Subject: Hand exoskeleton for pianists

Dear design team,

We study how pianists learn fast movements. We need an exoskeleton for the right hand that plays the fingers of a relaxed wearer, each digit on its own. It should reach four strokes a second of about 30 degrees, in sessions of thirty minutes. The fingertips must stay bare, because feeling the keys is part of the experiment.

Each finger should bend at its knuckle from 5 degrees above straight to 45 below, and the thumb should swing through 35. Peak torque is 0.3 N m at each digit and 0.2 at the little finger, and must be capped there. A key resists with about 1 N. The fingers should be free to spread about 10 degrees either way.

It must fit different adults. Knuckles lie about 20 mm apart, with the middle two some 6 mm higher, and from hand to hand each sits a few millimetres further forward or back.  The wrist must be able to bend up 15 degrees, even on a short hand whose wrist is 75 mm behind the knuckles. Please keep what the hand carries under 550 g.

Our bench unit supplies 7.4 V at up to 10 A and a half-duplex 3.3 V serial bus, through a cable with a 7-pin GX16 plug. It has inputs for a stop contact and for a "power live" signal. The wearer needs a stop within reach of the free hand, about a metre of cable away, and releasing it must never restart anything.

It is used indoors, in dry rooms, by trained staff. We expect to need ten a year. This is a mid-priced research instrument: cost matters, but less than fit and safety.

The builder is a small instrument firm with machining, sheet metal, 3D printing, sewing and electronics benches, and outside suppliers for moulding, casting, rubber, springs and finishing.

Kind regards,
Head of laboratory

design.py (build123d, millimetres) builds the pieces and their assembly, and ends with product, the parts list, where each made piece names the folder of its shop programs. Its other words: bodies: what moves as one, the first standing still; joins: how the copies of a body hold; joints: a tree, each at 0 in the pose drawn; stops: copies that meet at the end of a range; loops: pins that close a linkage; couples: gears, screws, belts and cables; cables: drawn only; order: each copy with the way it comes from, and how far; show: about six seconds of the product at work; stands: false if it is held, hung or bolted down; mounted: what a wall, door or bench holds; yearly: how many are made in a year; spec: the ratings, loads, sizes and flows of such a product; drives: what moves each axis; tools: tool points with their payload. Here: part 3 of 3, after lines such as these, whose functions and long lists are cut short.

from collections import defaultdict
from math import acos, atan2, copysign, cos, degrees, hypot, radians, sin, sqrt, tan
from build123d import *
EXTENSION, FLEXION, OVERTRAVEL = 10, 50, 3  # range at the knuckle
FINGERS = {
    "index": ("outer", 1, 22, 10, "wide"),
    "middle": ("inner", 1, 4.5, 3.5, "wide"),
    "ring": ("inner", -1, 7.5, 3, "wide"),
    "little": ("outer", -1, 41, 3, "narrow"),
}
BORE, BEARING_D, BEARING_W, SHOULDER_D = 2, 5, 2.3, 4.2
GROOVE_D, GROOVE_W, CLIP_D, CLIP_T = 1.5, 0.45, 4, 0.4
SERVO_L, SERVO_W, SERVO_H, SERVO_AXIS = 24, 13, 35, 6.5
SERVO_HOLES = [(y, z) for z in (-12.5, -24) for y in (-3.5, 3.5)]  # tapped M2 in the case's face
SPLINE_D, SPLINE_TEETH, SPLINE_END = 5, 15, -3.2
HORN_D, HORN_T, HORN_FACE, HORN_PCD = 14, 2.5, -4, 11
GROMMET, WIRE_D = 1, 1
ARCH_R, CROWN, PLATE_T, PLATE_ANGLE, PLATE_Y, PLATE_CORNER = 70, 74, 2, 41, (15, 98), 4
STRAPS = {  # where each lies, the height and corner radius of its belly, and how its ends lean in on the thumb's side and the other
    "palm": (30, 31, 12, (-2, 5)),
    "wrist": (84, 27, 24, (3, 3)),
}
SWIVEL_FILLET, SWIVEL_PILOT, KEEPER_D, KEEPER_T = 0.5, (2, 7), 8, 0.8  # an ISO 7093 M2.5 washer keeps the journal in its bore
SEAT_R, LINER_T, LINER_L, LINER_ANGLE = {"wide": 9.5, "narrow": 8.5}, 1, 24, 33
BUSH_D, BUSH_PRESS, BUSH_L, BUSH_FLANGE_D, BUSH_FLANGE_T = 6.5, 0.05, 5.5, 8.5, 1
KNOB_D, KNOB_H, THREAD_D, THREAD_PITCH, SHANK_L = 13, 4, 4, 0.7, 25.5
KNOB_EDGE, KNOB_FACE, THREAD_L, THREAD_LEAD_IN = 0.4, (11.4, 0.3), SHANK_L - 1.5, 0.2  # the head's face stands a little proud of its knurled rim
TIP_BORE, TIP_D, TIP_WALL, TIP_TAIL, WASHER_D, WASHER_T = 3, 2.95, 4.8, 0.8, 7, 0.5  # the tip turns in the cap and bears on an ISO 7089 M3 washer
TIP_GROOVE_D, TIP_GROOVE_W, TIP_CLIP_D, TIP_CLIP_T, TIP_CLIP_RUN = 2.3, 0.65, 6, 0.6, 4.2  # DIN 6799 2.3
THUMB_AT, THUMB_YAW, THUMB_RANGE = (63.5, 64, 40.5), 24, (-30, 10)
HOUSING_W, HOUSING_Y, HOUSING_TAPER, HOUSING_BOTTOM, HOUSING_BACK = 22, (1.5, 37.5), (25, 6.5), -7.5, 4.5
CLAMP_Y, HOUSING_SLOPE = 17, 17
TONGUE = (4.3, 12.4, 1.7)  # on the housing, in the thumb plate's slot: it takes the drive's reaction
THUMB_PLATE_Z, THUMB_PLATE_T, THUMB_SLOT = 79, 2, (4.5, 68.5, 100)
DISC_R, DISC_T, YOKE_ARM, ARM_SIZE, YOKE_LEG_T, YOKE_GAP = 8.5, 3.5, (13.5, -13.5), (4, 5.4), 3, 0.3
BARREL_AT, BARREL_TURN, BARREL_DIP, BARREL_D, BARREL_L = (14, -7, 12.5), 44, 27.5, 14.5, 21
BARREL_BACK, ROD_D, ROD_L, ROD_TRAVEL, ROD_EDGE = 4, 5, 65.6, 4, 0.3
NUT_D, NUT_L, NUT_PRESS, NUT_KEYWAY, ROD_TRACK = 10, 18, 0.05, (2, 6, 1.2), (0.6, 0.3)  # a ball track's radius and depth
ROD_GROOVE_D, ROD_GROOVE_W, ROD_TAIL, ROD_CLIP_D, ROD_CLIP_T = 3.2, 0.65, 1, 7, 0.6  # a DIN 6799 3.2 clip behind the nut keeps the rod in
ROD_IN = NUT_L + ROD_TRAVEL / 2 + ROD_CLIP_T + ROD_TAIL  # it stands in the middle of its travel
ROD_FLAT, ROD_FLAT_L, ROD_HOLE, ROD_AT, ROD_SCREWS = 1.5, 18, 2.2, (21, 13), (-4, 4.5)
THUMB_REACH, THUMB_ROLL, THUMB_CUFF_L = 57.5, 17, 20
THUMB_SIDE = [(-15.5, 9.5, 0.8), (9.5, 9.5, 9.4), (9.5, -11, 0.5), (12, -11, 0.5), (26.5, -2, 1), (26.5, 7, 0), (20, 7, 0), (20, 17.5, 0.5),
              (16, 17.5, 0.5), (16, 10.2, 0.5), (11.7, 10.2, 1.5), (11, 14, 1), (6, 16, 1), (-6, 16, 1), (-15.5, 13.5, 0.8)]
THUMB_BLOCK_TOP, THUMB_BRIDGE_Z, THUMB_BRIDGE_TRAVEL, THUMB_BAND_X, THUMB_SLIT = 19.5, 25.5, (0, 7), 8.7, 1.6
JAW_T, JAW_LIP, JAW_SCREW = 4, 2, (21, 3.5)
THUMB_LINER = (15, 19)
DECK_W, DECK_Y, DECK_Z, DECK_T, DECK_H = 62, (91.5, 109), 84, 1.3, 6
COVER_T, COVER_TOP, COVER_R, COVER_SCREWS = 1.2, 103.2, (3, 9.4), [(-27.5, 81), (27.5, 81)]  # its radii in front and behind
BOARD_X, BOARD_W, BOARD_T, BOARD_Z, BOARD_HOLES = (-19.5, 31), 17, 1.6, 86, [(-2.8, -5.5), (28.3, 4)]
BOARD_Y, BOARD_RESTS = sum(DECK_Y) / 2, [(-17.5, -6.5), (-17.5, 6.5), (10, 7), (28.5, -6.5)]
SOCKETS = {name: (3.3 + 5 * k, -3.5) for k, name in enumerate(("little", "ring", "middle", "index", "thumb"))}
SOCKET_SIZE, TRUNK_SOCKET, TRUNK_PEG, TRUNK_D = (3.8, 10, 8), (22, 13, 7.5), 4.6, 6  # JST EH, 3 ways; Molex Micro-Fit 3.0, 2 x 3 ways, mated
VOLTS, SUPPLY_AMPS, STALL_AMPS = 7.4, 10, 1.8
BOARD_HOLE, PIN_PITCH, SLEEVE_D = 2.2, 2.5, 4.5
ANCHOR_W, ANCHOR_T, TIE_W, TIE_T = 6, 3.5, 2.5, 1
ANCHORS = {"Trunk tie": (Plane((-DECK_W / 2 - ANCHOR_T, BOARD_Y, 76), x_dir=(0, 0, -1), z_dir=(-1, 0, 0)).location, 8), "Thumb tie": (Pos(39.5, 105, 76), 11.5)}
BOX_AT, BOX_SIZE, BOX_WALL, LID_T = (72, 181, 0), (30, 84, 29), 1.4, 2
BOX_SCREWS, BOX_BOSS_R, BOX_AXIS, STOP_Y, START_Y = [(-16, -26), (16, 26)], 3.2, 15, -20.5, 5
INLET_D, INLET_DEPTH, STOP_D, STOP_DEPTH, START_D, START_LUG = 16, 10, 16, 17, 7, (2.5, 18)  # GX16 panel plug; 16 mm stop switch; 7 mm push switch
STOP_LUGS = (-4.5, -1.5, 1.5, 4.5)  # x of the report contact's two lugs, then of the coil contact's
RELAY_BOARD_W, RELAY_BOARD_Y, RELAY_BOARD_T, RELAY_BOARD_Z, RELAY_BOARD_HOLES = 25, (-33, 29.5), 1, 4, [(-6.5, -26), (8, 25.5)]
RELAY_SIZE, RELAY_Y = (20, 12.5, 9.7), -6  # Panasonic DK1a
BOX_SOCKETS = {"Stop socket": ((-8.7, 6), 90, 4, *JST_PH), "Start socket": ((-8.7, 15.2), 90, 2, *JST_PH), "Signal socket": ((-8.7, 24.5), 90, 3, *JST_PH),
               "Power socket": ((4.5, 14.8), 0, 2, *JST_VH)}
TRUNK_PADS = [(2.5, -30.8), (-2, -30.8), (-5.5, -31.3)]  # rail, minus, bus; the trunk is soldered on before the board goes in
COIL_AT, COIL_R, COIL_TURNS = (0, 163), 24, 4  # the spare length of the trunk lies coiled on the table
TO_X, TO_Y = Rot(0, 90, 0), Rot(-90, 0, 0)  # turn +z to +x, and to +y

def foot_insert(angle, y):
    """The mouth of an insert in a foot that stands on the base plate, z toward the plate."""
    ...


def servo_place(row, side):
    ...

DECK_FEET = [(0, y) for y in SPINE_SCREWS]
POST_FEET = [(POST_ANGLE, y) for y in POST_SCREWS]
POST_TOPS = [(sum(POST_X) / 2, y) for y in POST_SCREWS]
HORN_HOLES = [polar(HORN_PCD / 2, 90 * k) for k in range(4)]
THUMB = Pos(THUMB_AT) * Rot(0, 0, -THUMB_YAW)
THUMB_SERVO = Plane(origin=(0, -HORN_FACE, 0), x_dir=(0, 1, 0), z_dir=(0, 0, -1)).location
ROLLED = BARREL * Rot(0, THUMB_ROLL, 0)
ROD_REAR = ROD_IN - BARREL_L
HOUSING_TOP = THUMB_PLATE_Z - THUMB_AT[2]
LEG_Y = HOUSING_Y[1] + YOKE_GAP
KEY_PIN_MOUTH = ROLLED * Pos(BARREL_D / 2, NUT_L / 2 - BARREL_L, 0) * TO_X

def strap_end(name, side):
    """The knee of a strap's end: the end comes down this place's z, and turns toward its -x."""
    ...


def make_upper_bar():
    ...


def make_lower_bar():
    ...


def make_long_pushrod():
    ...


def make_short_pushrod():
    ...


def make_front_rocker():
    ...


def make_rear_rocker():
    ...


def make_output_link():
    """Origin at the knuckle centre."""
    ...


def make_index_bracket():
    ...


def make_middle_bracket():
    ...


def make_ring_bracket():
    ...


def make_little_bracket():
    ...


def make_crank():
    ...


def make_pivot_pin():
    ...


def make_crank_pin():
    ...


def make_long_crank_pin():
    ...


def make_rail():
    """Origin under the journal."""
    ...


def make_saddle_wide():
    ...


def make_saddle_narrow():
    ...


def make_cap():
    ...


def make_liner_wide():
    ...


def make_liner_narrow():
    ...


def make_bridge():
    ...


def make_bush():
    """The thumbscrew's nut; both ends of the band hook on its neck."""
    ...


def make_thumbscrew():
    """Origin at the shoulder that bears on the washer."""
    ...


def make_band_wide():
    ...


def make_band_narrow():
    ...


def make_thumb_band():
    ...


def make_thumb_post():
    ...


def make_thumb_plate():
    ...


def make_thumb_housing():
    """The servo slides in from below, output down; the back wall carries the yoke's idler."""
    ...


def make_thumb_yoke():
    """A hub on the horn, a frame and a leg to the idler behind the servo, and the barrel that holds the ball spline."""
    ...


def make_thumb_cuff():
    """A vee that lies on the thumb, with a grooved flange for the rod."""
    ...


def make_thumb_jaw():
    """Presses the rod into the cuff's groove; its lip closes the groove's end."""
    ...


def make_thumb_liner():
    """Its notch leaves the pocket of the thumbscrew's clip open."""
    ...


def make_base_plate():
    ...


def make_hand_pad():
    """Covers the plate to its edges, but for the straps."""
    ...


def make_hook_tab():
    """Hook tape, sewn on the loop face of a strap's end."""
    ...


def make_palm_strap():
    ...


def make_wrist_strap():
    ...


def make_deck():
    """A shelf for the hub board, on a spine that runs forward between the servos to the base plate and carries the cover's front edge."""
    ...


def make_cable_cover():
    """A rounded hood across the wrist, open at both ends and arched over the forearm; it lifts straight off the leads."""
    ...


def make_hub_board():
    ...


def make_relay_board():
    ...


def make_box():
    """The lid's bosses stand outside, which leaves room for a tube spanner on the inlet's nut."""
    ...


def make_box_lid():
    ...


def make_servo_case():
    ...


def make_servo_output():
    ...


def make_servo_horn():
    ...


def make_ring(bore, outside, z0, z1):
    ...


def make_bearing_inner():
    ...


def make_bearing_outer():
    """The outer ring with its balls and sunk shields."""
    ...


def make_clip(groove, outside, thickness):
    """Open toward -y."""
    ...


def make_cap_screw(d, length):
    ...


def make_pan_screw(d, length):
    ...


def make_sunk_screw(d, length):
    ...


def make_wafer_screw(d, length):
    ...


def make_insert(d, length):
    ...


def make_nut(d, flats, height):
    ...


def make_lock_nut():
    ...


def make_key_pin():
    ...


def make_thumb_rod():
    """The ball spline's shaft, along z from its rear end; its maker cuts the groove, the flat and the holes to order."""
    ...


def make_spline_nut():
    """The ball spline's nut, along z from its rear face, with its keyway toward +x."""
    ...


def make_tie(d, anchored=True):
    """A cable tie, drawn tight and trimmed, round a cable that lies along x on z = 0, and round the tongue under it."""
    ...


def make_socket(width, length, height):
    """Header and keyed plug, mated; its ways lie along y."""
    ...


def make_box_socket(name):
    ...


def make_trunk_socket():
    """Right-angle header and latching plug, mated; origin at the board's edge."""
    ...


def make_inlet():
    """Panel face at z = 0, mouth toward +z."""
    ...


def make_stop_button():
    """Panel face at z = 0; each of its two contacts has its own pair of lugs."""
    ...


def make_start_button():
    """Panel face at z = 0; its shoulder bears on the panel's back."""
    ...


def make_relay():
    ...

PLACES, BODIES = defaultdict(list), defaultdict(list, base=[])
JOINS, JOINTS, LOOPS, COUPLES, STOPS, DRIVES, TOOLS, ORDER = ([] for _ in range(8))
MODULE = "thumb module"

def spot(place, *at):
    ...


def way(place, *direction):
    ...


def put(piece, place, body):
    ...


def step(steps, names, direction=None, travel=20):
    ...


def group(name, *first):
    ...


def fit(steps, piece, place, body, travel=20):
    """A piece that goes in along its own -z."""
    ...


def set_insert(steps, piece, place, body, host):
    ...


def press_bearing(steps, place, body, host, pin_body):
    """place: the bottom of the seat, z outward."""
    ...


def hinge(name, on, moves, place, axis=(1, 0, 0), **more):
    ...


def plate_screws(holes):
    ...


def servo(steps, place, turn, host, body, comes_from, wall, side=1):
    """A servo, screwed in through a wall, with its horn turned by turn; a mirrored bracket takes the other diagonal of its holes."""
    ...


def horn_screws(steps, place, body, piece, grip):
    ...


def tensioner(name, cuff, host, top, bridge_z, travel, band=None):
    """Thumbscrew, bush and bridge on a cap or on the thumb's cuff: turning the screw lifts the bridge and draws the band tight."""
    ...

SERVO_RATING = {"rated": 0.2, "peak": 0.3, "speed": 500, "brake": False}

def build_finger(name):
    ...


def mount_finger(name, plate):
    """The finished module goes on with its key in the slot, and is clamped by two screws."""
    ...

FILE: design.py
def build_thumb():
    yoke, slider = "thumb yoke", "thumb cuff"
    rolled = THUMB * ROLLED
    cuff = rolled * Pos(-ROD_AT[0], -THUMB_REACH, -ROD_AT[1])
    steps, _ = tensioner("thumb", cuff, vee := put("Thumb cuff", cuff, slider), THUMB_BLOCK_TOP, THUMB_BRIDGE_Z, THUMB_BRIDGE_TRAVEL, "Thumb band")
    jaw_screw = cuff * Pos(JAW_SCREW[0], -THUMB_CUFF_L / 2, JAW_SCREW[1]) * Rot(90, 0, 0)
    set_insert(steps, "Insert M3", jaw_screw * Pos(0, 0, -JAW_LIP), slider, vee)
    step(steps, liner := put("Thumb liner", cuff * Pos(-THUMB_LINER[0] / 2, 0, THUMB_SIDE[0][1] - LINER_T), slider), way(cuff, 0, 0, -1))
    JOINS.append([liner, vee, "glue"])

    rod_place = rolled * Pos(0, ROD_REAR, 0) * Rot(90, 0, 0)
    spline_nut, rod = put("Spline nut", rod_place * Pos(0, 0, ROD_IN - NUT_L), yoke), put("Thumb rod", rod_place, slider)
    steps = group("ball spline", spline_nut, rod)
    step(steps, clip := put("Rod clip", rod_place * Pos(0, 0, ROD_TAIL), slider), way(rod_place, 0, 1, 0), 8)
    JOINS.append([clip, rod, "snap"])
    steps = group(yoke, lever := put("Thumb yoke", THUMB, yoke))
    idler = THUMB * Pos(0, LEG_Y + BEARING_W, 0) * Rot(90, 0, 0)
    press_bearing(steps, idler, yoke, lever, MODULE)
    step(steps, "@ball spline", way(rolled, 0, -1, 0), 25)
    key = fit(steps, "Key pin", THUMB * KEY_PIN_MOUTH * Pos(0, 0, (NUT_D - BARREL_D) / 2 - NUT_KEYWAY[2]), yoke, 6)
    JOINS.extend([piece, lever, "press"] for piece in (spline_nut, key))
    steps = group("thumb drive", housing := put("Thumb housing", THUMB, MODULE))
    set_insert(steps, "Insert M4", THUMB * Pos(0, CLAMP_Y, HOUSING_TOP), MODULE, housing)
    set_insert(steps, "Insert M2", THUMB * Pos(0, LEG_Y, 0) * TO_Y, MODULE, housing)  # stands proud, as the idler's spacer
    motor = servo(steps, THUMB * THUMB_SERVO, Rot(0, 0, 0), MODULE, yoke, (0, 0, 1), -HORN_FACE - HOUSING_Y[0] - 0.5)
    step(steps, f"@{yoke}", way(THUMB, 0.5, 0, -1), 50)
    horn_screws(steps, THUMB * THUMB_SERVO, yoke, "Yoke screw", DISC_T - 1)
    fit(steps, "Idler screw", idler * Rot(180, 0, 0), MODULE)
    step(steps, "@thumb tensioner", way(cuff, -1, 0, 0), 25)
    step(steps, put("Thumb jaw", cuff, slider), way(cuff, 1, 0, 0))
    for y in ROD_SCREWS:
        step(steps, put("Rod nut", cuff * Pos(ROD_AT[0] - 5, y, ROD_AT[1]) * Rot(0, -90, 0), slider), way(cuff, 0, 0, 1), 12)
        fit(steps, "Rod screw", cuff * Pos(ROD_AT[0] + ROD_FLAT + JAW_T, y, ROD_AT[1]) * TO_X, slider)
    fit(steps, "Pan screw M3", jaw_screw, slider)

    steps = group("thumb post", post := put("Thumb post", Pos(), "base"))
    for place in [foot_insert(*hole) for hole in POST_FEET]:
        set_insert(steps, "Insert M2", place, "base", post)
    for top in POST_TOPS:
        set_insert(steps, "Insert M3", Pos(*top, THUMB_PLATE_Z), "base", post)

    hinge("thumb", MODULE, yoke, THUMB, way(THUMB, 0, 1, 0), range=list(THUMB_RANGE))
    STOPS.extend({"joint": "thumb", "at": end, "between": [lever, housing]} for end in (THUMB_RANGE[0] - OVERTRAVEL, THUMB_RANGE[1] + OVERTRAVEL))
    JOINTS.append({"name": slider, "type": "slide", "on": yoke, "moves": slider, "at": spot(rolled, 0, -BARREL_L, 0), "axis": way(rolled, 0, -1, 0),
                   "range": (ends := [-ROD_TRAVEL / 2, ROD_TRAVEL / 2]), "holds_by": "load"})
    STOPS.extend({"joint": slider, "at": end, "between": pair} for end, pair in zip(ends, ([rod, lever], [clip, spline_nut])))
    DRIVES.append({"joint": "thumb", "by": motor, **SERVO_RATING})
    TOOLS.append({"on": vee, "at": spot(cuff), "payload_kg": 0.15})
    return housing


def mount_thumb(housing):
    step(ORDER, "@thumb post", [0.5, 0, 1], 60)
    plate_screws(POST_FEET)
    step(ORDER, plate := put("Thumb plate", Pos(0, 0, THUMB_PLATE_Z), "base"), [1, 0, 0], 60)
    for top in POST_TOPS:
        fit(ORDER, "Pan screw M3", Pos(*top, THUMB_PLATE_Z + THUMB_PLATE_T), "base")
    ORDER.append({"put": ["@thumb drive"], "path": [[0, 0, -TONGUE[2] - 0.5], [90, 0, 0]]})
    fit(ORDER, "Clamp washer", clamp := THUMB * Pos(0, CLAMP_Y, HOUSING_TOP + THUMB_PLATE_T), MODULE)
    screw = fit(ORDER, "Clamp screw", clamp * Pos(0, 0, 0.8), MODULE)
    ends = [round(y - clamp.position.Y, 2) for y in (THUMB_SLOT[1] + TONGUE[1] / 2, THUMB_SLOT[2] - TONGUE[1] / 2)]  # the tongue at either end of the slot
    JOINTS.insert(0, {"name": MODULE, "type": "slide", "on": "base", "moves": MODULE, "at": spot(clamp), "axis": [0, 1, 0], "range": ends, "holds_by": [screw, plate]})
    STOPS.extend({"joint": MODULE, "at": end, "between": [housing, plate]} for end in ends)


BOARD = Pos(0, BOARD_Y, BOARD_Z)
BOX = Pos(BOX_AT)
RELAY_BOARD = BOX * Pos(0, 0, RELAY_BOARD_Z)


def build_wrist_end():
    steps = group("hub board", board := put("Hub board", BOARD, "base"))
    for at in SOCKETS.values():
        JOINS.append([fit(steps, "Servo socket", BOARD * Pos(*at, BOARD_T), "base"), board, "solder"])
    JOINS.append([fit(steps, "Trunk socket", BOARD * Pos(BOARD_X[0], 0, BOARD_T), "base"), board, "solder"])
    steps = group("deck", deck := put("Deck", Pos(), "base"))
    for place in [foot_insert(*hole) for hole in DECK_FEET] + [Pos(x, DECK_Y[1], z) * TO_Y for x, z in COVER_SCREWS]:
        set_insert(steps, "Insert M2", place, "base", deck)
    for hole in BOARD_HOLES:
        set_insert(steps, "Short insert", BOARD * Pos(*hole), "base", deck)
    step(steps, "@hub board", [0, 0, 1])
    for hole in BOARD_HOLES:
        fit(steps, "Board screw", BOARD * Pos(*hole, BOARD_T), "base")

    steps = group("lid", put("Box lid", lid := BOX * Pos(0, 0, BOX_SIZE[2]), "base"))
    fit(steps, "Stop button", lid * Pos(0, STOP_Y, LID_T), "base", 25)
    fit(steps, "Panel nut", lid * Pos(0, STOP_Y, 0) * Rot(180, 0, 90), "base", 25)
    step(steps, put("Start button", start := lid * Pos(0, START_Y, LID_T) * Rot(0, 0, 90), "base"), [0, 0, -1], 15)
    fit(steps, "Button nut", start, "base", 12)
    steps = group("relay board", board := put("Relay board", RELAY_BOARD, "base"))
    JOINS.append([fit(steps, "Relay", RELAY_BOARD * Pos(0, RELAY_Y, RELAY_BOARD_T), "base"), board, "solder"])
    for name, (at, turn, *_) in BOX_SOCKETS.items():
        JOINS.append([fit(steps, name, RELAY_BOARD * Pos(*at, RELAY_BOARD_T) * Rot(0, 0, turn - 90), "base"), board, "solder"])
    steps = group("box", box := put("Box", BOX, "base"))
    for at in BOX_SCREWS:
        set_insert(steps, "Insert M2", lid * Pos(*at), "base", box)
    for at in RELAY_BOARD_HOLES:
        set_insert(steps, "Short insert", RELAY_BOARD * Pos(*at), "base", box)
    fit(steps, "Inlet", inlet := BOX * Pos(0, BOX_SIZE[1] / 2, BOX_AXIS) * TO_Y, "base")
    steps.append({"put": [put("Panel nut", inlet * Pos(0, 0, -BOX_WALL) * Rot(180, 0, 0), "base")], "path": [way(BOX, 0, -9, 0), [0, 0, 30]]})
    step(steps, "@relay board", [0, 0, 1], 30)
    for at in RELAY_BOARD_HOLES:
        fit(steps, "Board screw", RELAY_BOARD * Pos(*at, RELAY_BOARD_T), "base", 30)
    relief = BOX * Pos(0, BOX_WALL + (TIE_W - BOX_SIZE[1]) / 2, BOX_AXIS - TRUNK_D / 2) * Rot(0, 0, 90)
    steps.append({"put": [put("Box tie", relief, "base")], "in_place": "tied"})  # tight on the trunk, behind the wall
    step(steps, "@lid", [0, 0, 1], 25)  # both switches are wired on the bench, and plugged in with the lid held over the box
    for at in BOX_SCREWS:
        fit(steps, "Cover screw", lid * Pos(*at, LID_T), "base")
    return deck


def close_up(plate, deck):
    for tie, (place, _) in ANCHORS.items():
        ORDER.append({"put": [name := put(tie, place, "base")], "in_place": "tied"})
        JOINS.append([name, deck, "tie"])
    fit(ORDER, "Cable cover", Pos(), "base", 70)
    for x, z in COVER_SCREWS:
        fit(ORDER, "Cover screw", Pos(x, DECK_Y[1] + COVER_T, z) * TO_Y, "base")
    step(ORDER, pad := put("Hand pad", Pos(), "base"), [0, 0, -1], 60)
    JOINS.append([pad, plate, "glue"])
    for name, (y, *_) in STRAPS.items():
        ORDER.append({"put": [strap := put(f"{name.title()} strap", Pos(0, y, 0), "base")], "in_place": "threaded"})
        for side in (1, -1):  # sewn on while the strap is flat, and threaded with it
            ORDER.append({"put": [tab := put("Hook tab", Pos(0, y, 0) * strap_end(name, side), "base")], "in_place": "threaded"})
            JOINS.append([tab, strap, "sew"])
    step(ORDER, "@box", [0, 1, 0], 40)


for finger in FINGERS:
    build_finger(finger)
HOUSING = build_thumb()
DECK = build_wrist_end()
step(ORDER, PLATE := put("Base plate", Pos(), "base"))
step(ORDER, "@deck", [0, 0, 1], 40)
plate_screws(DECK_FEET)
for finger in ("middle", "ring", "index", "little"):
    mount_finger(finger, PLATE)
mount_thumb(HOUSING)
close_up(PLATE, DECK)


# ================================================================ harness
WIRES = (("white plastic", -1), ("red plastic", 0), ("black plastic", 1))  # bus, 7.4 V, ground
WIRE_BEND, CORE_D = 3.4, 1.8
PLUG_TOP = BOARD_Z + BOARD_T + SOCKET_SIZE[2]
SLEEVE_END = -BOX_SIZE[1] / 2 + BOX_WALL + TIE_W + 1


def cable(d, finish, points, radii, body=lambda point: "base"):
    """A cable along straights with round bends; points: its ends and corners; body: what carries each point."""
    points = [Vector(p) for p in points]
    ways = [(b - a).normalized() for a, b in zip(points, points[1:])]
    through = [(points[0], ways[0])]
    for at, into, out, r in zip(points[1:], ways, ways[1:], radii):
        back = r * tan(radians(into.get_angle(out)) / 2)
        through += [(at - into * back, into), (at + out * back, out)]
    through.append((points[-1], ways[-1]))
    through = [t for k, t in enumerate(through) if k in (0, len(through) - 1) or min((t[0] - through[k - 1][0]).length, (t[0] - through[-1][0]).length) > 0.8]
    return {"d": d, "finish": finish, "through": [[body(p), [round(v, 2) for v in p], [round(v, 3) for v in w]] for p, w in through]}


def to_socket(name, side, layer, k):
    """A wire's way from the cover's open end down into its plug."""
    x, y = SOCKETS[name]
    y, z = BOARD_Y + y + k * PIN_PITCH, PLUG_TOP + WIRE_BEND + layer * (WIRE_D + 0.15)
    return [(side * (DECK_W / 2 + 5 + layer + k * (WIRE_D + 0.1)), y, z), (x, y, z), (x, y, PLUG_TOP)]


def finger_lead(name, layer):
    row, side, *_ = FINGERS[name]
    place, out = servo_place(row, side), SERVO_L + GROMMET
    for finish, k in WIRES:
        stack = -k * (WIRE_D + 0.1)
        points = [spot(place, out, 0, stack), spot(place, out + WIRE_BEND, 0, stack)]
        if row == "outer":
            points += [(points[-1][0], points[-1][1] + 12, 88 + stack), (side * 42, 90, 87 + stack)]
        points += to_socket(name, side, layer, k)
        yield cable(WIRE_D, finish, points, [WIRE_BEND] * len(points), lambda point: f"{name} module" if point.Y < DECK_Y[0] - 6 else "base")


def thumb_lead():
    (tie_x, tie_y, z), (socket_x, socket_y) = spot(ANCHORS["Thumb tie"][0], 0, 0, SLEEVE_D / 2), SOCKETS["thumb"]
    loop, bends = [(58, 107, 39), (55, 125, 36), (53, 130, 62), (tie_x + 17.5, tie_y, z), (tie_x - 3, tie_y, z)], [14] * 3
    body = lambda point: MODULE if point.Z < ARCH_R / 2 + 12 and point.Y < loop[0][1] + 11 else "base"
    for finish, k in WIRES:
        aside, out = k * (WIRE_D + 0.1), SERVO_L + GROMMET - HORN_FACE
        start = [spot(THUMB, x, y, -aside) for x, y in ((0, out), (0, out + WIRE_BEND), (-17, out + WIRE_BEND))]
        sleeved = [Vector(p) + (aside, 0, 0) for p in loop[:3]] + [Vector(loop[3]) + (0, aside, 0), (DECK_W / 2 + 1.5, tie_y + aside, z)]
        y = BOARD_Y + socket_y + k * PIN_PITCH
        plug = [(DECK_W / 2 + 1.5, y, PLUG_TOP + WIRE_BEND), (socket_x, y, PLUG_TOP + WIRE_BEND), (socket_x, y, PLUG_TOP)]
        yield cable(WIRE_D, finish, start + sleeved + plug, [WIRE_BEND] * 3 + bends + [WIRE_BEND] * 3, body)
    yield cable(SLEEVE_D, "black fabric", loop, bends, body)
    yield cable(SLEEVE_D + 1, "black rubber", [loop[0], Vector(loop[0]) + (Vector(loop[1]) - loop[0]).normalized() * 5], [], body)  # heat-shrink collar


def trunk():
    """From its plug over the deck's end and down to the table, round the coil from the inside outward, and into the stop box."""
    start, knee = (Vector(spot(ANCHORS["Trunk tie"][0], run, 0, TRUNK_D / 2)) for run in (-5, 7.5))
    plug = Vector(BOARD_X[0] + 10 - TRUNK_SOCKET[0], BOARD_Y, BOARD_Z + BOARD_T + TRUNK_SOCKET[2] / 2)
    for d, finish, way_y, core_y in ((WIRE_D, "white plastic", -3, -2), (CORE_D, "black plastic", 0, -0.5), (CORE_D, "red plastic", 3, 1.4)):
        yield cable(d, finish, [plug + (0, way_y, 0), (start.X, BOARD_Y + way_y, plug.Z), start + (0, core_y, 0)], [3 * d + 0.2])
    (x, y), bend, pitch = COIL_AT, 3 * TRUNK_D + 0.5, (TRUNK_D + 0.2) / 4
    points, radii = [start, knee, (-48, y - COIL_R, 1.6 * TRUNK_D), (x, y - COIL_R, 1.6 * TRUNK_D)], [bend] * 3
    for k in range(4 * COIL_TURNS):
        r = COIL_R + k * pitch
        step_out = Vector(r + pitch, -r).rotate(Axis.Z, 90 * k)
        points.append((x + step_out.X, y + step_out.Y, TRUNK_D / 2))
        radii.append(r - 1)
    points += [(BOX_AT[0], points[-1][1], BOX_AXIS), spot(BOX, 0, SLEEVE_END, BOX_AXIS)]
    yield cable(TRUNK_D, "black fabric", points, radii + [bend])


def plug_ways(name):
    """Where each wire leaves a plug in the box, from its first way on."""
    at, turn, ways, pitch, _, height = BOX_SOCKETS[name]
    plug = Pos(*at, RELAY_BOARD_Z + RELAY_BOARD_T + height) * Rot(0, 0, turn)
    return [spot(plug, (k - (ways - 1) / 2) * pitch, 0, 0) for k in range(ways)]


def box_wires():
    """The switches' leads go the long way round the box: the lid lifts 45 mm, and is then unplugged."""
    inlet, top, lid = BOX_SIZE[1] / 2 - INLET_DEPTH, RELAY_BOARD_Z + RELAY_BOARD_T, BOX_SIZE[2] + LID_T
    wall, layer, low, bend = BOX_SIZE[0] / 2 - BOX_WALL - 1, WIRE_D + 0.1, BOX_AXIS - 1, 3 * CORE_D + 0.2
    wire = lambda d, finish, *points: cable(d, finish, [spot(BOX, *p) for p in points], [3 * d + 0.2] * len(points))
    for finish, (x, y, z), pin in zip(("black plastic", "red plastic"), plug_ways("Power socket"), (0.5, 3.2)):
        yield wire(CORE_D, finish, (x, y, z), (x, y, z + bend), (pin, inlet - bend, z + bend), (pin, inlet - bend, low), (pin, inlet, low))
    for k, (finish, (x, y, z)) in enumerate(zip(("yellow plastic", "blue plastic", "white plastic"), plug_ways("Signal socket"))):
        pin, high = -1.2 - k * layer / 2, z + WIRE_BEND + (2 - k) * layer
        yield wire(WIRE_D, finish, (x, y, z), (x, y, high), (pin, y, high), (pin, inlet, high))
    for (x, y), d, finish, (u, z) in zip(TRUNK_PADS, (CORE_D, CORE_D, WIRE_D), ("red plastic", "black plastic", "white plastic"), ((1, low), (-1, low), (-1, BOX_AXIS + 1.2))):
        yield wire(d, finish, (x, y, top), (x, y, z), (u, SLEEVE_END, z))
    for k, (lug, (x, y, z)) in enumerate(zip(STOP_LUGS[::-1], plug_ways("Stop socket"))):
        start, high, behind = lid - STOP_DEPTH - 3, z + WIRE_BEND + k * layer, STOP_Y - 4.5 - k * layer
        yield wire(WIRE_D, "yellow plastic", (lug, STOP_Y - 1.2, start), (lug, behind, start), (wall, behind, high), (wall, RELAY_Y, high), (x, RELAY_Y, high), (x, y, high), (x, y, z))
    for k, (x, y, z) in enumerate(plug_ways("Start socket")[::-1]):
        lug, high, behind = START_Y + (1 - 2 * k) * (START_LUG[0] - 0.5), z + WIRE_BEND + k * layer, inlet - bend - 4.5
        yield wire(WIRE_D, "green plastic", (0.3, lug, start := lid - START_LUG[1]), (wall, lug, start + k * layer), (wall, behind, high), (x + 4, behind, high), (x, y, high), (x, y, z))


# Motor rail: 7.4 V from the bench unit, which limits it to 10 A, through the inlet (two pins a pole), the 10 A contact of relay K1 and the trunk
#   (two 0.5 mm2 cores a pole) to the hub board. Five servos draw 4.5 A at their set limit, and 9 A at stall without it. Each has a 0.75 A
#   resettable fuse, which a stall trips, and cuts out by itself when it is blocked or hot. Each pair of cores is drawn as one
# Stop, first channel: the start button pulls K1 in, and it holds itself from the rail that it has switched. One NC contact of the stop button
#   lies in its coil (41 mA), so the rail is dead 10 ms after a stop, and stays dead when the mushroom is released, until start is pressed.
# Stop, second channel: the other NC contact holds the inlet's fifth pin at minus. When it opens, the bench unit switches its supply off
#   and ends its commands; a new run is begun there by hand.
# Rail sense: a divider behind K1 puts 3 V on the inlet's sixth pin while the rail is live. Without it the bench unit sends no command.
# Logic: one half-duplex 3.3 V serial bus at 1 Mbit/s from the bench unit's controller, through the inlet's seventh pin, relay board, trunk (0.14 mm2)
#   and hub board to all five servos. It sets each goal and reads back each position and current 333 times a second.
# Start: a servo wakes with its torque off. When the rail is live, the bench unit reads the five positions, writes them back as goals,
#   switches the torque on, and ramps from there at 20 degrees a second.
# Each servo holds its own driver and absolute magnetic encoder, and is reached by one three-wire lead (0.25 mm2): little J2, ring J3, middle J4,
#   index J5, thumb J6. There are no brakes or fans.
CABLES = [*finger_lead("little", 0), *finger_lead("ring", 1), *finger_lead("index", 1), *finger_lead("middle", 2), *thumb_lead(), *trunk(), *box_wires()]


def copies(piece, shape):
    return [place * shape for place in PLACES[piece]]


if __name__ == "__main__":
    assembly = Compound(children=[
        *copies("Base plate", make_base_plate()),  # Base plate
        *copies("Hand pad", make_hand_pad()),  # Hand pad
        *copies("Palm strap", make_palm_strap()),  # Palm strap
        *copies("Wrist strap", make_wrist_strap()),  # Wrist strap
        *copies("Hook tab", make_hook_tab()),  # Hook tab
        *copies("Index bracket", make_index_bracket()),  # Index bracket
        *copies("Middle bracket", make_middle_bracket()),  # Middle bracket
        *copies("Ring bracket", make_ring_bracket()),  # Ring bracket
        *copies("Little bracket", make_little_bracket()),  # Little bracket
        *copies("Crank", make_crank()),  # Crank
        *copies("Long pushrod", make_long_pushrod()),  # Long pushrod
        *copies("Short pushrod", make_short_pushrod()),  # Short pushrod
        *copies("Rear rocker", make_rear_rocker()),  # Rear rocker
        *copies("Front rocker", make_front_rocker()),  # Front rocker
        *copies("Lower bar", make_lower_bar()),  # Lower bar
        *copies("Upper bar", make_upper_bar()),  # Upper bar
        *copies("Output link", make_output_link()),  # Output link
        *copies("Pivot pin", make_pivot_pin()),  # Pivot pin
        *copies("Crank pin", make_crank_pin()),  # Crank pin
        *copies("Long crank pin", make_long_crank_pin()),  # Long crank pin
        *copies("Rail", make_rail()),  # Rail
        *copies("Saddle wide", make_saddle_wide()),  # Saddle wide
        *copies("Saddle narrow", make_saddle_narrow()),  # Saddle narrow
        *copies("Liner wide", make_liner_wide()),  # Liner wide
        *copies("Liner narrow", make_liner_narrow()),  # Liner narrow
        *copies("Cap", make_cap()),  # Cap
        *copies("Bridge", make_bridge()),  # Bridge
        *copies("Bush", make_bush()),  # Bush
        *copies("Thumbscrew", make_thumbscrew()),  # Thumbscrew
        *copies("Band wide", make_band_wide()),  # Band wide
        *copies("Band narrow", make_band_narrow()),  # Band narrow
        *copies("Thumb post", make_thumb_post()),  # Thumb post
        *copies("Thumb plate", make_thumb_plate()),  # Thumb plate
        *copies("Thumb housing", make_thumb_housing()),  # Thumb housing
        *copies("Thumb yoke", make_thumb_yoke()),  # Thumb yoke
        *copies("Thumb cuff", make_thumb_cuff()),  # Thumb cuff
        *copies("Thumb jaw", make_thumb_jaw()),  # Thumb jaw
        *copies("Thumb liner", make_thumb_liner()),  # Thumb liner
        *copies("Thumb band", make_thumb_band()),  # Thumb band
        *copies("Deck", make_deck()),  # Deck
        *copies("Hub board", make_hub_board()),  # Hub board
        *copies("Cable cover", make_cable_cover()),  # Cable cover
        *copies("Box", make_box()),  # Box
        *copies("Box lid", make_box_lid()),  # Box lid
        *copies("Relay board", make_relay_board()),  # Relay board
        *copies("Servo case", make_servo_case()),  # Servo case
        *copies("Servo output", make_servo_output()),  # Servo output
        *copies("Servo horn", make_servo_horn()),  # Servo horn
        *copies("Bearing outer", make_bearing_outer()),  # Bearing outer
        *copies("Bearing inner", make_bearing_inner()),  # Bearing inner
        *copies("Clip", make_clip(GROOVE_D, CLIP_D, CLIP_T)),  # Clip
        *copies("Tip clip", make_clip(TIP_GROOVE_D, TIP_CLIP_D, TIP_CLIP_T)),  # Tip clip
        *copies("Washer", make_ring(3.2, WASHER_D, 0, WASHER_T)),  # Washer
        *copies("Rail washer", make_ring(2.7, KEEPER_D, 0, KEEPER_T)),  # Rail washer
        *copies("Clamp washer", make_ring(4.3, 9, 0, 0.8)),  # Clamp washer
        *copies("Thumb rod", make_thumb_rod()),  # Thumb rod
        *copies("Spline nut", make_spline_nut()),  # Spline nut
        *copies("Rod clip", make_clip(ROD_GROOVE_D, ROD_CLIP_D, ROD_CLIP_T)),  # Rod clip
        *copies("Key pin", make_key_pin()),  # Key pin
        *copies("Plate screw", make_sunk_screw(2, 6)),  # Plate screw
        *copies("Module screw", make_wafer_screw(2, 6)),  # Module screw
        *copies("Rail screw", make_pan_screw(2.5, 6)),  # Rail screw
        *copies("Servo screw", make_wafer_screw(2, 6)),  # Servo screw
        *copies("Cover screw", make_pan_screw(2, 5)),  # Cover screw
        *copies("Board screw", make_pan_screw(2, 4)),  # Board screw
        *copies("Rod screw", make_pan_screw(2, 14)),  # Rod screw
        *copies("Pan screw M3", make_pan_screw(3, 6)),  # Pan screw M3
        *copies("Cuff screw", make_pan_screw(1.6, 6)),  # Cuff screw
        *copies("Horn screw", make_cap_screw(2.5, 5)),  # Horn screw
        *copies("Crank screw", make_cap_screw(1.6, 6)),  # Crank screw
        *copies("Yoke screw", make_cap_screw(1.6, 5)),  # Yoke screw
        *copies("Idler screw", make_cap_screw(2, 6)),  # Idler screw
        *copies("Clamp screw", make_cap_screw(4, 8)),  # Clamp screw
        *copies("Rod nut", make_lock_nut()),  # Rod nut
        *copies("Insert M2", make_insert(2, 4)),  # Insert M2
        *copies("Short insert", make_insert(2, 3)),  # Short insert
        *copies("Insert M3", make_insert(3, 5)),  # Insert M3
        *copies("Insert M4", make_insert(4, 6)),  # Insert M4
        *copies("Servo socket", make_socket(*SOCKET_SIZE)),  # Servo socket
        *copies("Stop socket", make_box_socket("Stop socket")),  # Stop socket
        *copies("Start socket", make_box_socket("Start socket")),  # Start socket
        *copies("Signal socket", make_box_socket("Signal socket")),  # Signal socket
        *copies("Power socket", make_box_socket("Power socket")),  # Power socket
        *copies("Trunk socket", make_trunk_socket()),  # Trunk socket
        *copies("Trunk tie", make_tie(TRUNK_D)),  # Trunk tie
        *copies("Thumb tie", make_tie(SLEEVE_D)),  # Thumb tie
        *copies("Box tie", make_tie(TRUNK_D, anchored=False)),  # Box tie
        *copies("Inlet", make_inlet()),  # Inlet
        *copies("Panel nut", make_nut(INLET_D, 19, 3)),  # Panel nut
        *copies("Stop button", make_stop_button()),  # Stop button
        *copies("Start button", make_start_button()),  # Start button
        *copies("Button nut", make_nut(START_D, 10, 2)),  # Button nut
        *copies("Relay", make_relay()),  # Relay
    ])


def made(piece, material, finish, **more):
    return {piece: {"folder": piece.lower().replace(" ", "_"), "material": material, "finish": finish, **more}}


def thread(d, pitch, start, end, male=False):
    return {"male": male, "d": d, "pitch": pitch, "from": list(start), "to": list(end)}


BLACK, AMBER = "#1e1f22 plastic", "#b8923f clear"
PRINTED = ("Index bracket", "Middle bracket", "Ring bracket", "Little bracket", "Long pushrod",
           "Short pushrod", "Rear rocker", "Front rocker", "Lower bar", "Upper bar", "Output link", "Saddle wide", "Saddle narrow", "Cap", "Bridge",
           "Thumb post", "Thumb housing", "Thumb cuff", "Thumb jaw", "Deck", "Cable cover", "Box", "Box lid")
SERVO = ("coreless serial-bus servo 35 x 13 x 24, 7.4 V, 0.6 N m and 1.8 A at stall, reports position and current, torque off at power-up, programmable current limit "
         "and ramp, stall cut-off and temperature cut-out, 0.08 s/60 deg, steel gears, two ball bearings, magnetic encoder")
BEARING = "ball bearing 682ZZ 2 x 5 x 2.3"
BALL_SPLINE = "miniature ball spline slide, shaft 5 with machined ends, sealed nut 10 x 18 with keyway, 1.8 N m"


def chord(pressed, seconds):
    move = {name: (35 if name in pressed else 0) - bend for name, (_, _, bend, *_) in FINGERS.items()}
    return {"move": {**move, "thumb": THUMB_RANGE[1] - 5 if "thumb" in pressed else THUMB_RANGE[0] + 5}, "seconds": seconds}


SHOW = [*[chord([name], 0.45) for name in ("thumb", *FINGERS)], *[chord(pair, 0.3) for pair in 4 * [("index", "ring"), ("middle", "little")]],
        chord([], 0.4), chord(["thumb", *FINGERS], 0.4), {"move": dict.fromkeys(("thumb", *FINGERS), 0), "seconds": 0.5}]

product = {
    "name": "Hand exoskeleton for pianists",
    "yearly": 10,
    "pieces": {
        **{name: entry for piece in PRINTED for name, entry in made(piece, "PA12", BLACK).items()},
        **made("Thumb yoke", "PA12", "white plastic"),
        **made("Rail", "acetal (POM)", "white plastic"),
        **made("Base plate", "aluminium 5052-H32", "aluminium"),
        **made("Thumb plate", "aluminium 5052-H32", "black anodised"),
        **made("Crank", "aluminium 5052-H32", "black anodised"),
        **made("Thumbscrew", "aluminium 7075-T6", "#3a3b3f anodised", threads=[thread(THREAD_D, THREAD_PITCH, (0, 0, 0), (0, 0, THREAD_L), True)]),
        **made("Bush", "brass C360", "brass", threads=[thread(THREAD_D, THREAD_PITCH, (0, 0, -BUSH_FLANGE_T), (0, 0, BUSH_L))]),
        **made("Pivot pin", "stainless steel 303", "stainless steel"),
        **made("Crank pin", "stainless steel 303", "stainless steel"),
        **made("Long crank pin", "stainless steel 303", "stainless steel"),
        **{name: entry for piece in ("Band wide", "Band narrow", "Thumb band") for name, entry in made(piece, "rubber", AMBER).items()},  # polyurethane rubber, 85 Shore A, modulus 15 MPa
        **{name: entry for piece in ("Hand pad", "Liner wide", "Liner narrow", "Thumb liner") for name, entry in made(piece, "foam", "black foam").items()},
        **{name: entry for piece in ("Palm strap", "Wrist strap", "Hook tab") for name, entry in made(piece, "fabric", "black fabric").items()},
        **made("Hub board", "FR4", "green plastic"),
        **made("Relay board", "FR4", "green plastic"),
        "Servo case": {"bought": SERVO, "finish": "#26272b plastic", "grams": 23.9, "threads": [thread(2, 0.4, (0, y, z), (5, y, z)) for y, z in SERVO_HOLES]},
        "Servo output": {"bought": SERVO, "finish": "steel", "grams": 1.1, "threads": [thread(2.5, 0.45, (SPLINE_END, 0, 0), (SPLINE_END + 5.5, 0, 0))]},
        "Servo horn": {"bought": "aluminium disc horn 14, 15-tooth spline, 4 x M1.6", "finish": "black anodised", "material": "aluminium 6061-T6", "grams": 1,
                       "threads": [thread(1.6, 0.35, (HORN_FACE, y, z), (HORN_FACE + HORN_T, y, z)) for y, z in HORN_HOLES]},
        "Bearing outer": {"bought": BEARING, "finish": "steel", "material": "bearing steel 100Cr6", "grams": 0.15},
        "Bearing inner": {"bought": BEARING, "finish": "steel", "material": "bearing steel 100Cr6", "grams": 0.05},
        "Clip": {"bought": "DIN6799 1.5", "finish": "blackened steel"},
        "Tip clip": {"bought": "DIN6799 2.3", "finish": "blackened steel"},
        "Washer": {"bought": "ISO7089 M3", "finish": "blackened steel"},
        "Rail washer": {"bought": "large washer ISO 7093, 2.7 x 8 x 0.8", "finish": "stainless steel", "material": "stainless steel 304", "grams": 0.28},
        "Clamp washer": {"bought": "ISO7089 M4", "finish": "blackened steel"},
        "Thumb rod": {"bought": BALL_SPLINE, "finish": "steel", "material": "bearing steel 100Cr6", "grams": 9.3},
        "Spline nut": {"bought": BALL_SPLINE, "finish": "steel", "material": "bearing steel 100Cr6", "grams": 4.8},
        "Rod clip": {"bought": "DIN6799 3.2", "finish": "blackened steel"},
        "Key pin": {"bought": "ISO2338 2x4"},
        "Plate screw": {"bought": "ISO10642 M2x6"},

        **{screw: {"bought": "wafer-head screw M2 x 6, head 4.5 x 0.6", "finish": "blackened steel", "material": "bolt steel 23MnB4", "grams": 0.2,
                   "threads": [thread(2, 0.4, (0, 0, 0), (0, 0, -6), True)]} for screw in ("Module screw", "Servo screw")},
        "Rail screw": {"bought": "TAPPING 2.5x6"},
        "Cover screw": {"bought": "ISO7045 M2x5"},
        "Board screw": {"bought": "ISO7045 M2x4"},
        "Rod screw": {"bought": "ISO7045 M2x14"},
        "Pan screw M3": {"bought": "ISO7045 M3x6"},
        "Cuff screw": {"bought": "TAPPING 1.6x6", "finish": "chrome"},
        "Horn screw": {"bought": "ISO4762 M2.5x5", "finish": "blackened steel"},
        "Crank screw": {"bought": "ISO4762 M1.6x6"},
        "Yoke screw": {"bought": "ISO4762 M1.6x5", "finish": "blackened steel"},
        "Idler screw": {"bought": "ISO4762 M2x6"},
        "Clamp screw": {"bought": "ISO4762 M4x8", "finish": "stainless steel"},
        "Rod nut": {"bought": "ISO10511 M2"},
        "Insert M2": {"bought": "INSERT M2x4"},
        "Short insert": {"bought": "INSERT M2x3"},
        "Insert M3": {"bought": "INSERT M3x5"},
        "Insert M4": {"bought": "INSERT M4x6"},
        "Servo socket": {"bought": "JST EH 3-way header with keyed plug, 3 A", "finish": "white plastic", "grams": 0.4},
        "Trunk socket": {"bought": "Molex Micro-Fit 3.0 2 x 3 header with latching plug, 5 A a pin", "finish": "black plastic", "grams": 2},
        "Stop socket": {"bought": "JST PH 4-way header with keyed plug, 2 A", "finish": "white plastic", "grams": 0.4},
        "Start socket": {"bought": "JST PH 2-way header with keyed plug, 2 A", "finish": "white plastic", "grams": 0.2},
        "Signal socket": {"bought": "JST PH 3-way header with keyed plug, 2 A", "finish": "white plastic", "grams": 0.3},
        "Power socket": {"bought": "JST VH 2-way header with latching plug, 10 A", "finish": "white plastic", "grams": 1.3},
        **{tie: {"bought": "cable tie 2.5 x 100, nylon", "finish": "black plastic", "material": "PA6", "grams": 0.1} for tie in (*ANCHORS, "Box tie")},
        "Inlet": {"bought": "GX16 panel connector, 7 pins, keyed, 5 A a pin", "finish": "chrome", "grams": 7, "threads": [thread(INLET_D, 1, (0, 0, 0), (0, 0, -7), True)]},
        "Panel nut": {"bought": "panel nut M16 x 1", "finish": "chrome", "grams": 2, "threads": [thread(INLET_D, 1, (0, 0, 0), (0, 0, 3))]},
        "Stop button": {"bought": "latching mushroom stop switch 16 mm, 2 NC, 5 A 24 V DC each", "finish": "red plastic", "grams": 12,
                        "threads": [thread(STOP_D, 1, (0, 0, 0), (0, 0, -8), True)]},
        "Start button": {"bought": "momentary push switch 7 mm, 1 NO, 1 A 24 V DC", "finish": "green plastic", "grams": 1.5,
                         "threads": [thread(START_D, 0.75, (0, 0, -LID_T), (0, 0, 4), True)]},
        "Button nut": {"bought": "panel nut M7 x 0.75", "finish": "chrome", "grams": 0.5, "threads": [thread(START_D, 0.75, (0, 0, 0), (0, 0, 2))]},
        "Relay": {"bought": "power relay DK1a, 1 NO, 10 A 30 V DC, coil 6 V 180 ohm", "finish": "black plastic", "grams": 5},
    },
    "bodies": dict(BODIES),
    "joins": JOINS,
    "joints": JOINTS,
    "loops": LOOPS,
    "couples": COUPLES,
    "stops": STOPS,
    "drives": DRIVES,
    "tools": TOOLS,
    "cables": CABLES,
    "order": ORDER,
    "show": SHOW,
    "stands": False,
    "mounted": [PLATE],  # strapped to the back of the wearer's hand
    "spec": {"grams": 455, "volts": VOLTS,
             "loads": [{"joint": drive["joint"], "newton_metres": drive["peak"]} for drive in DRIVES]},
}
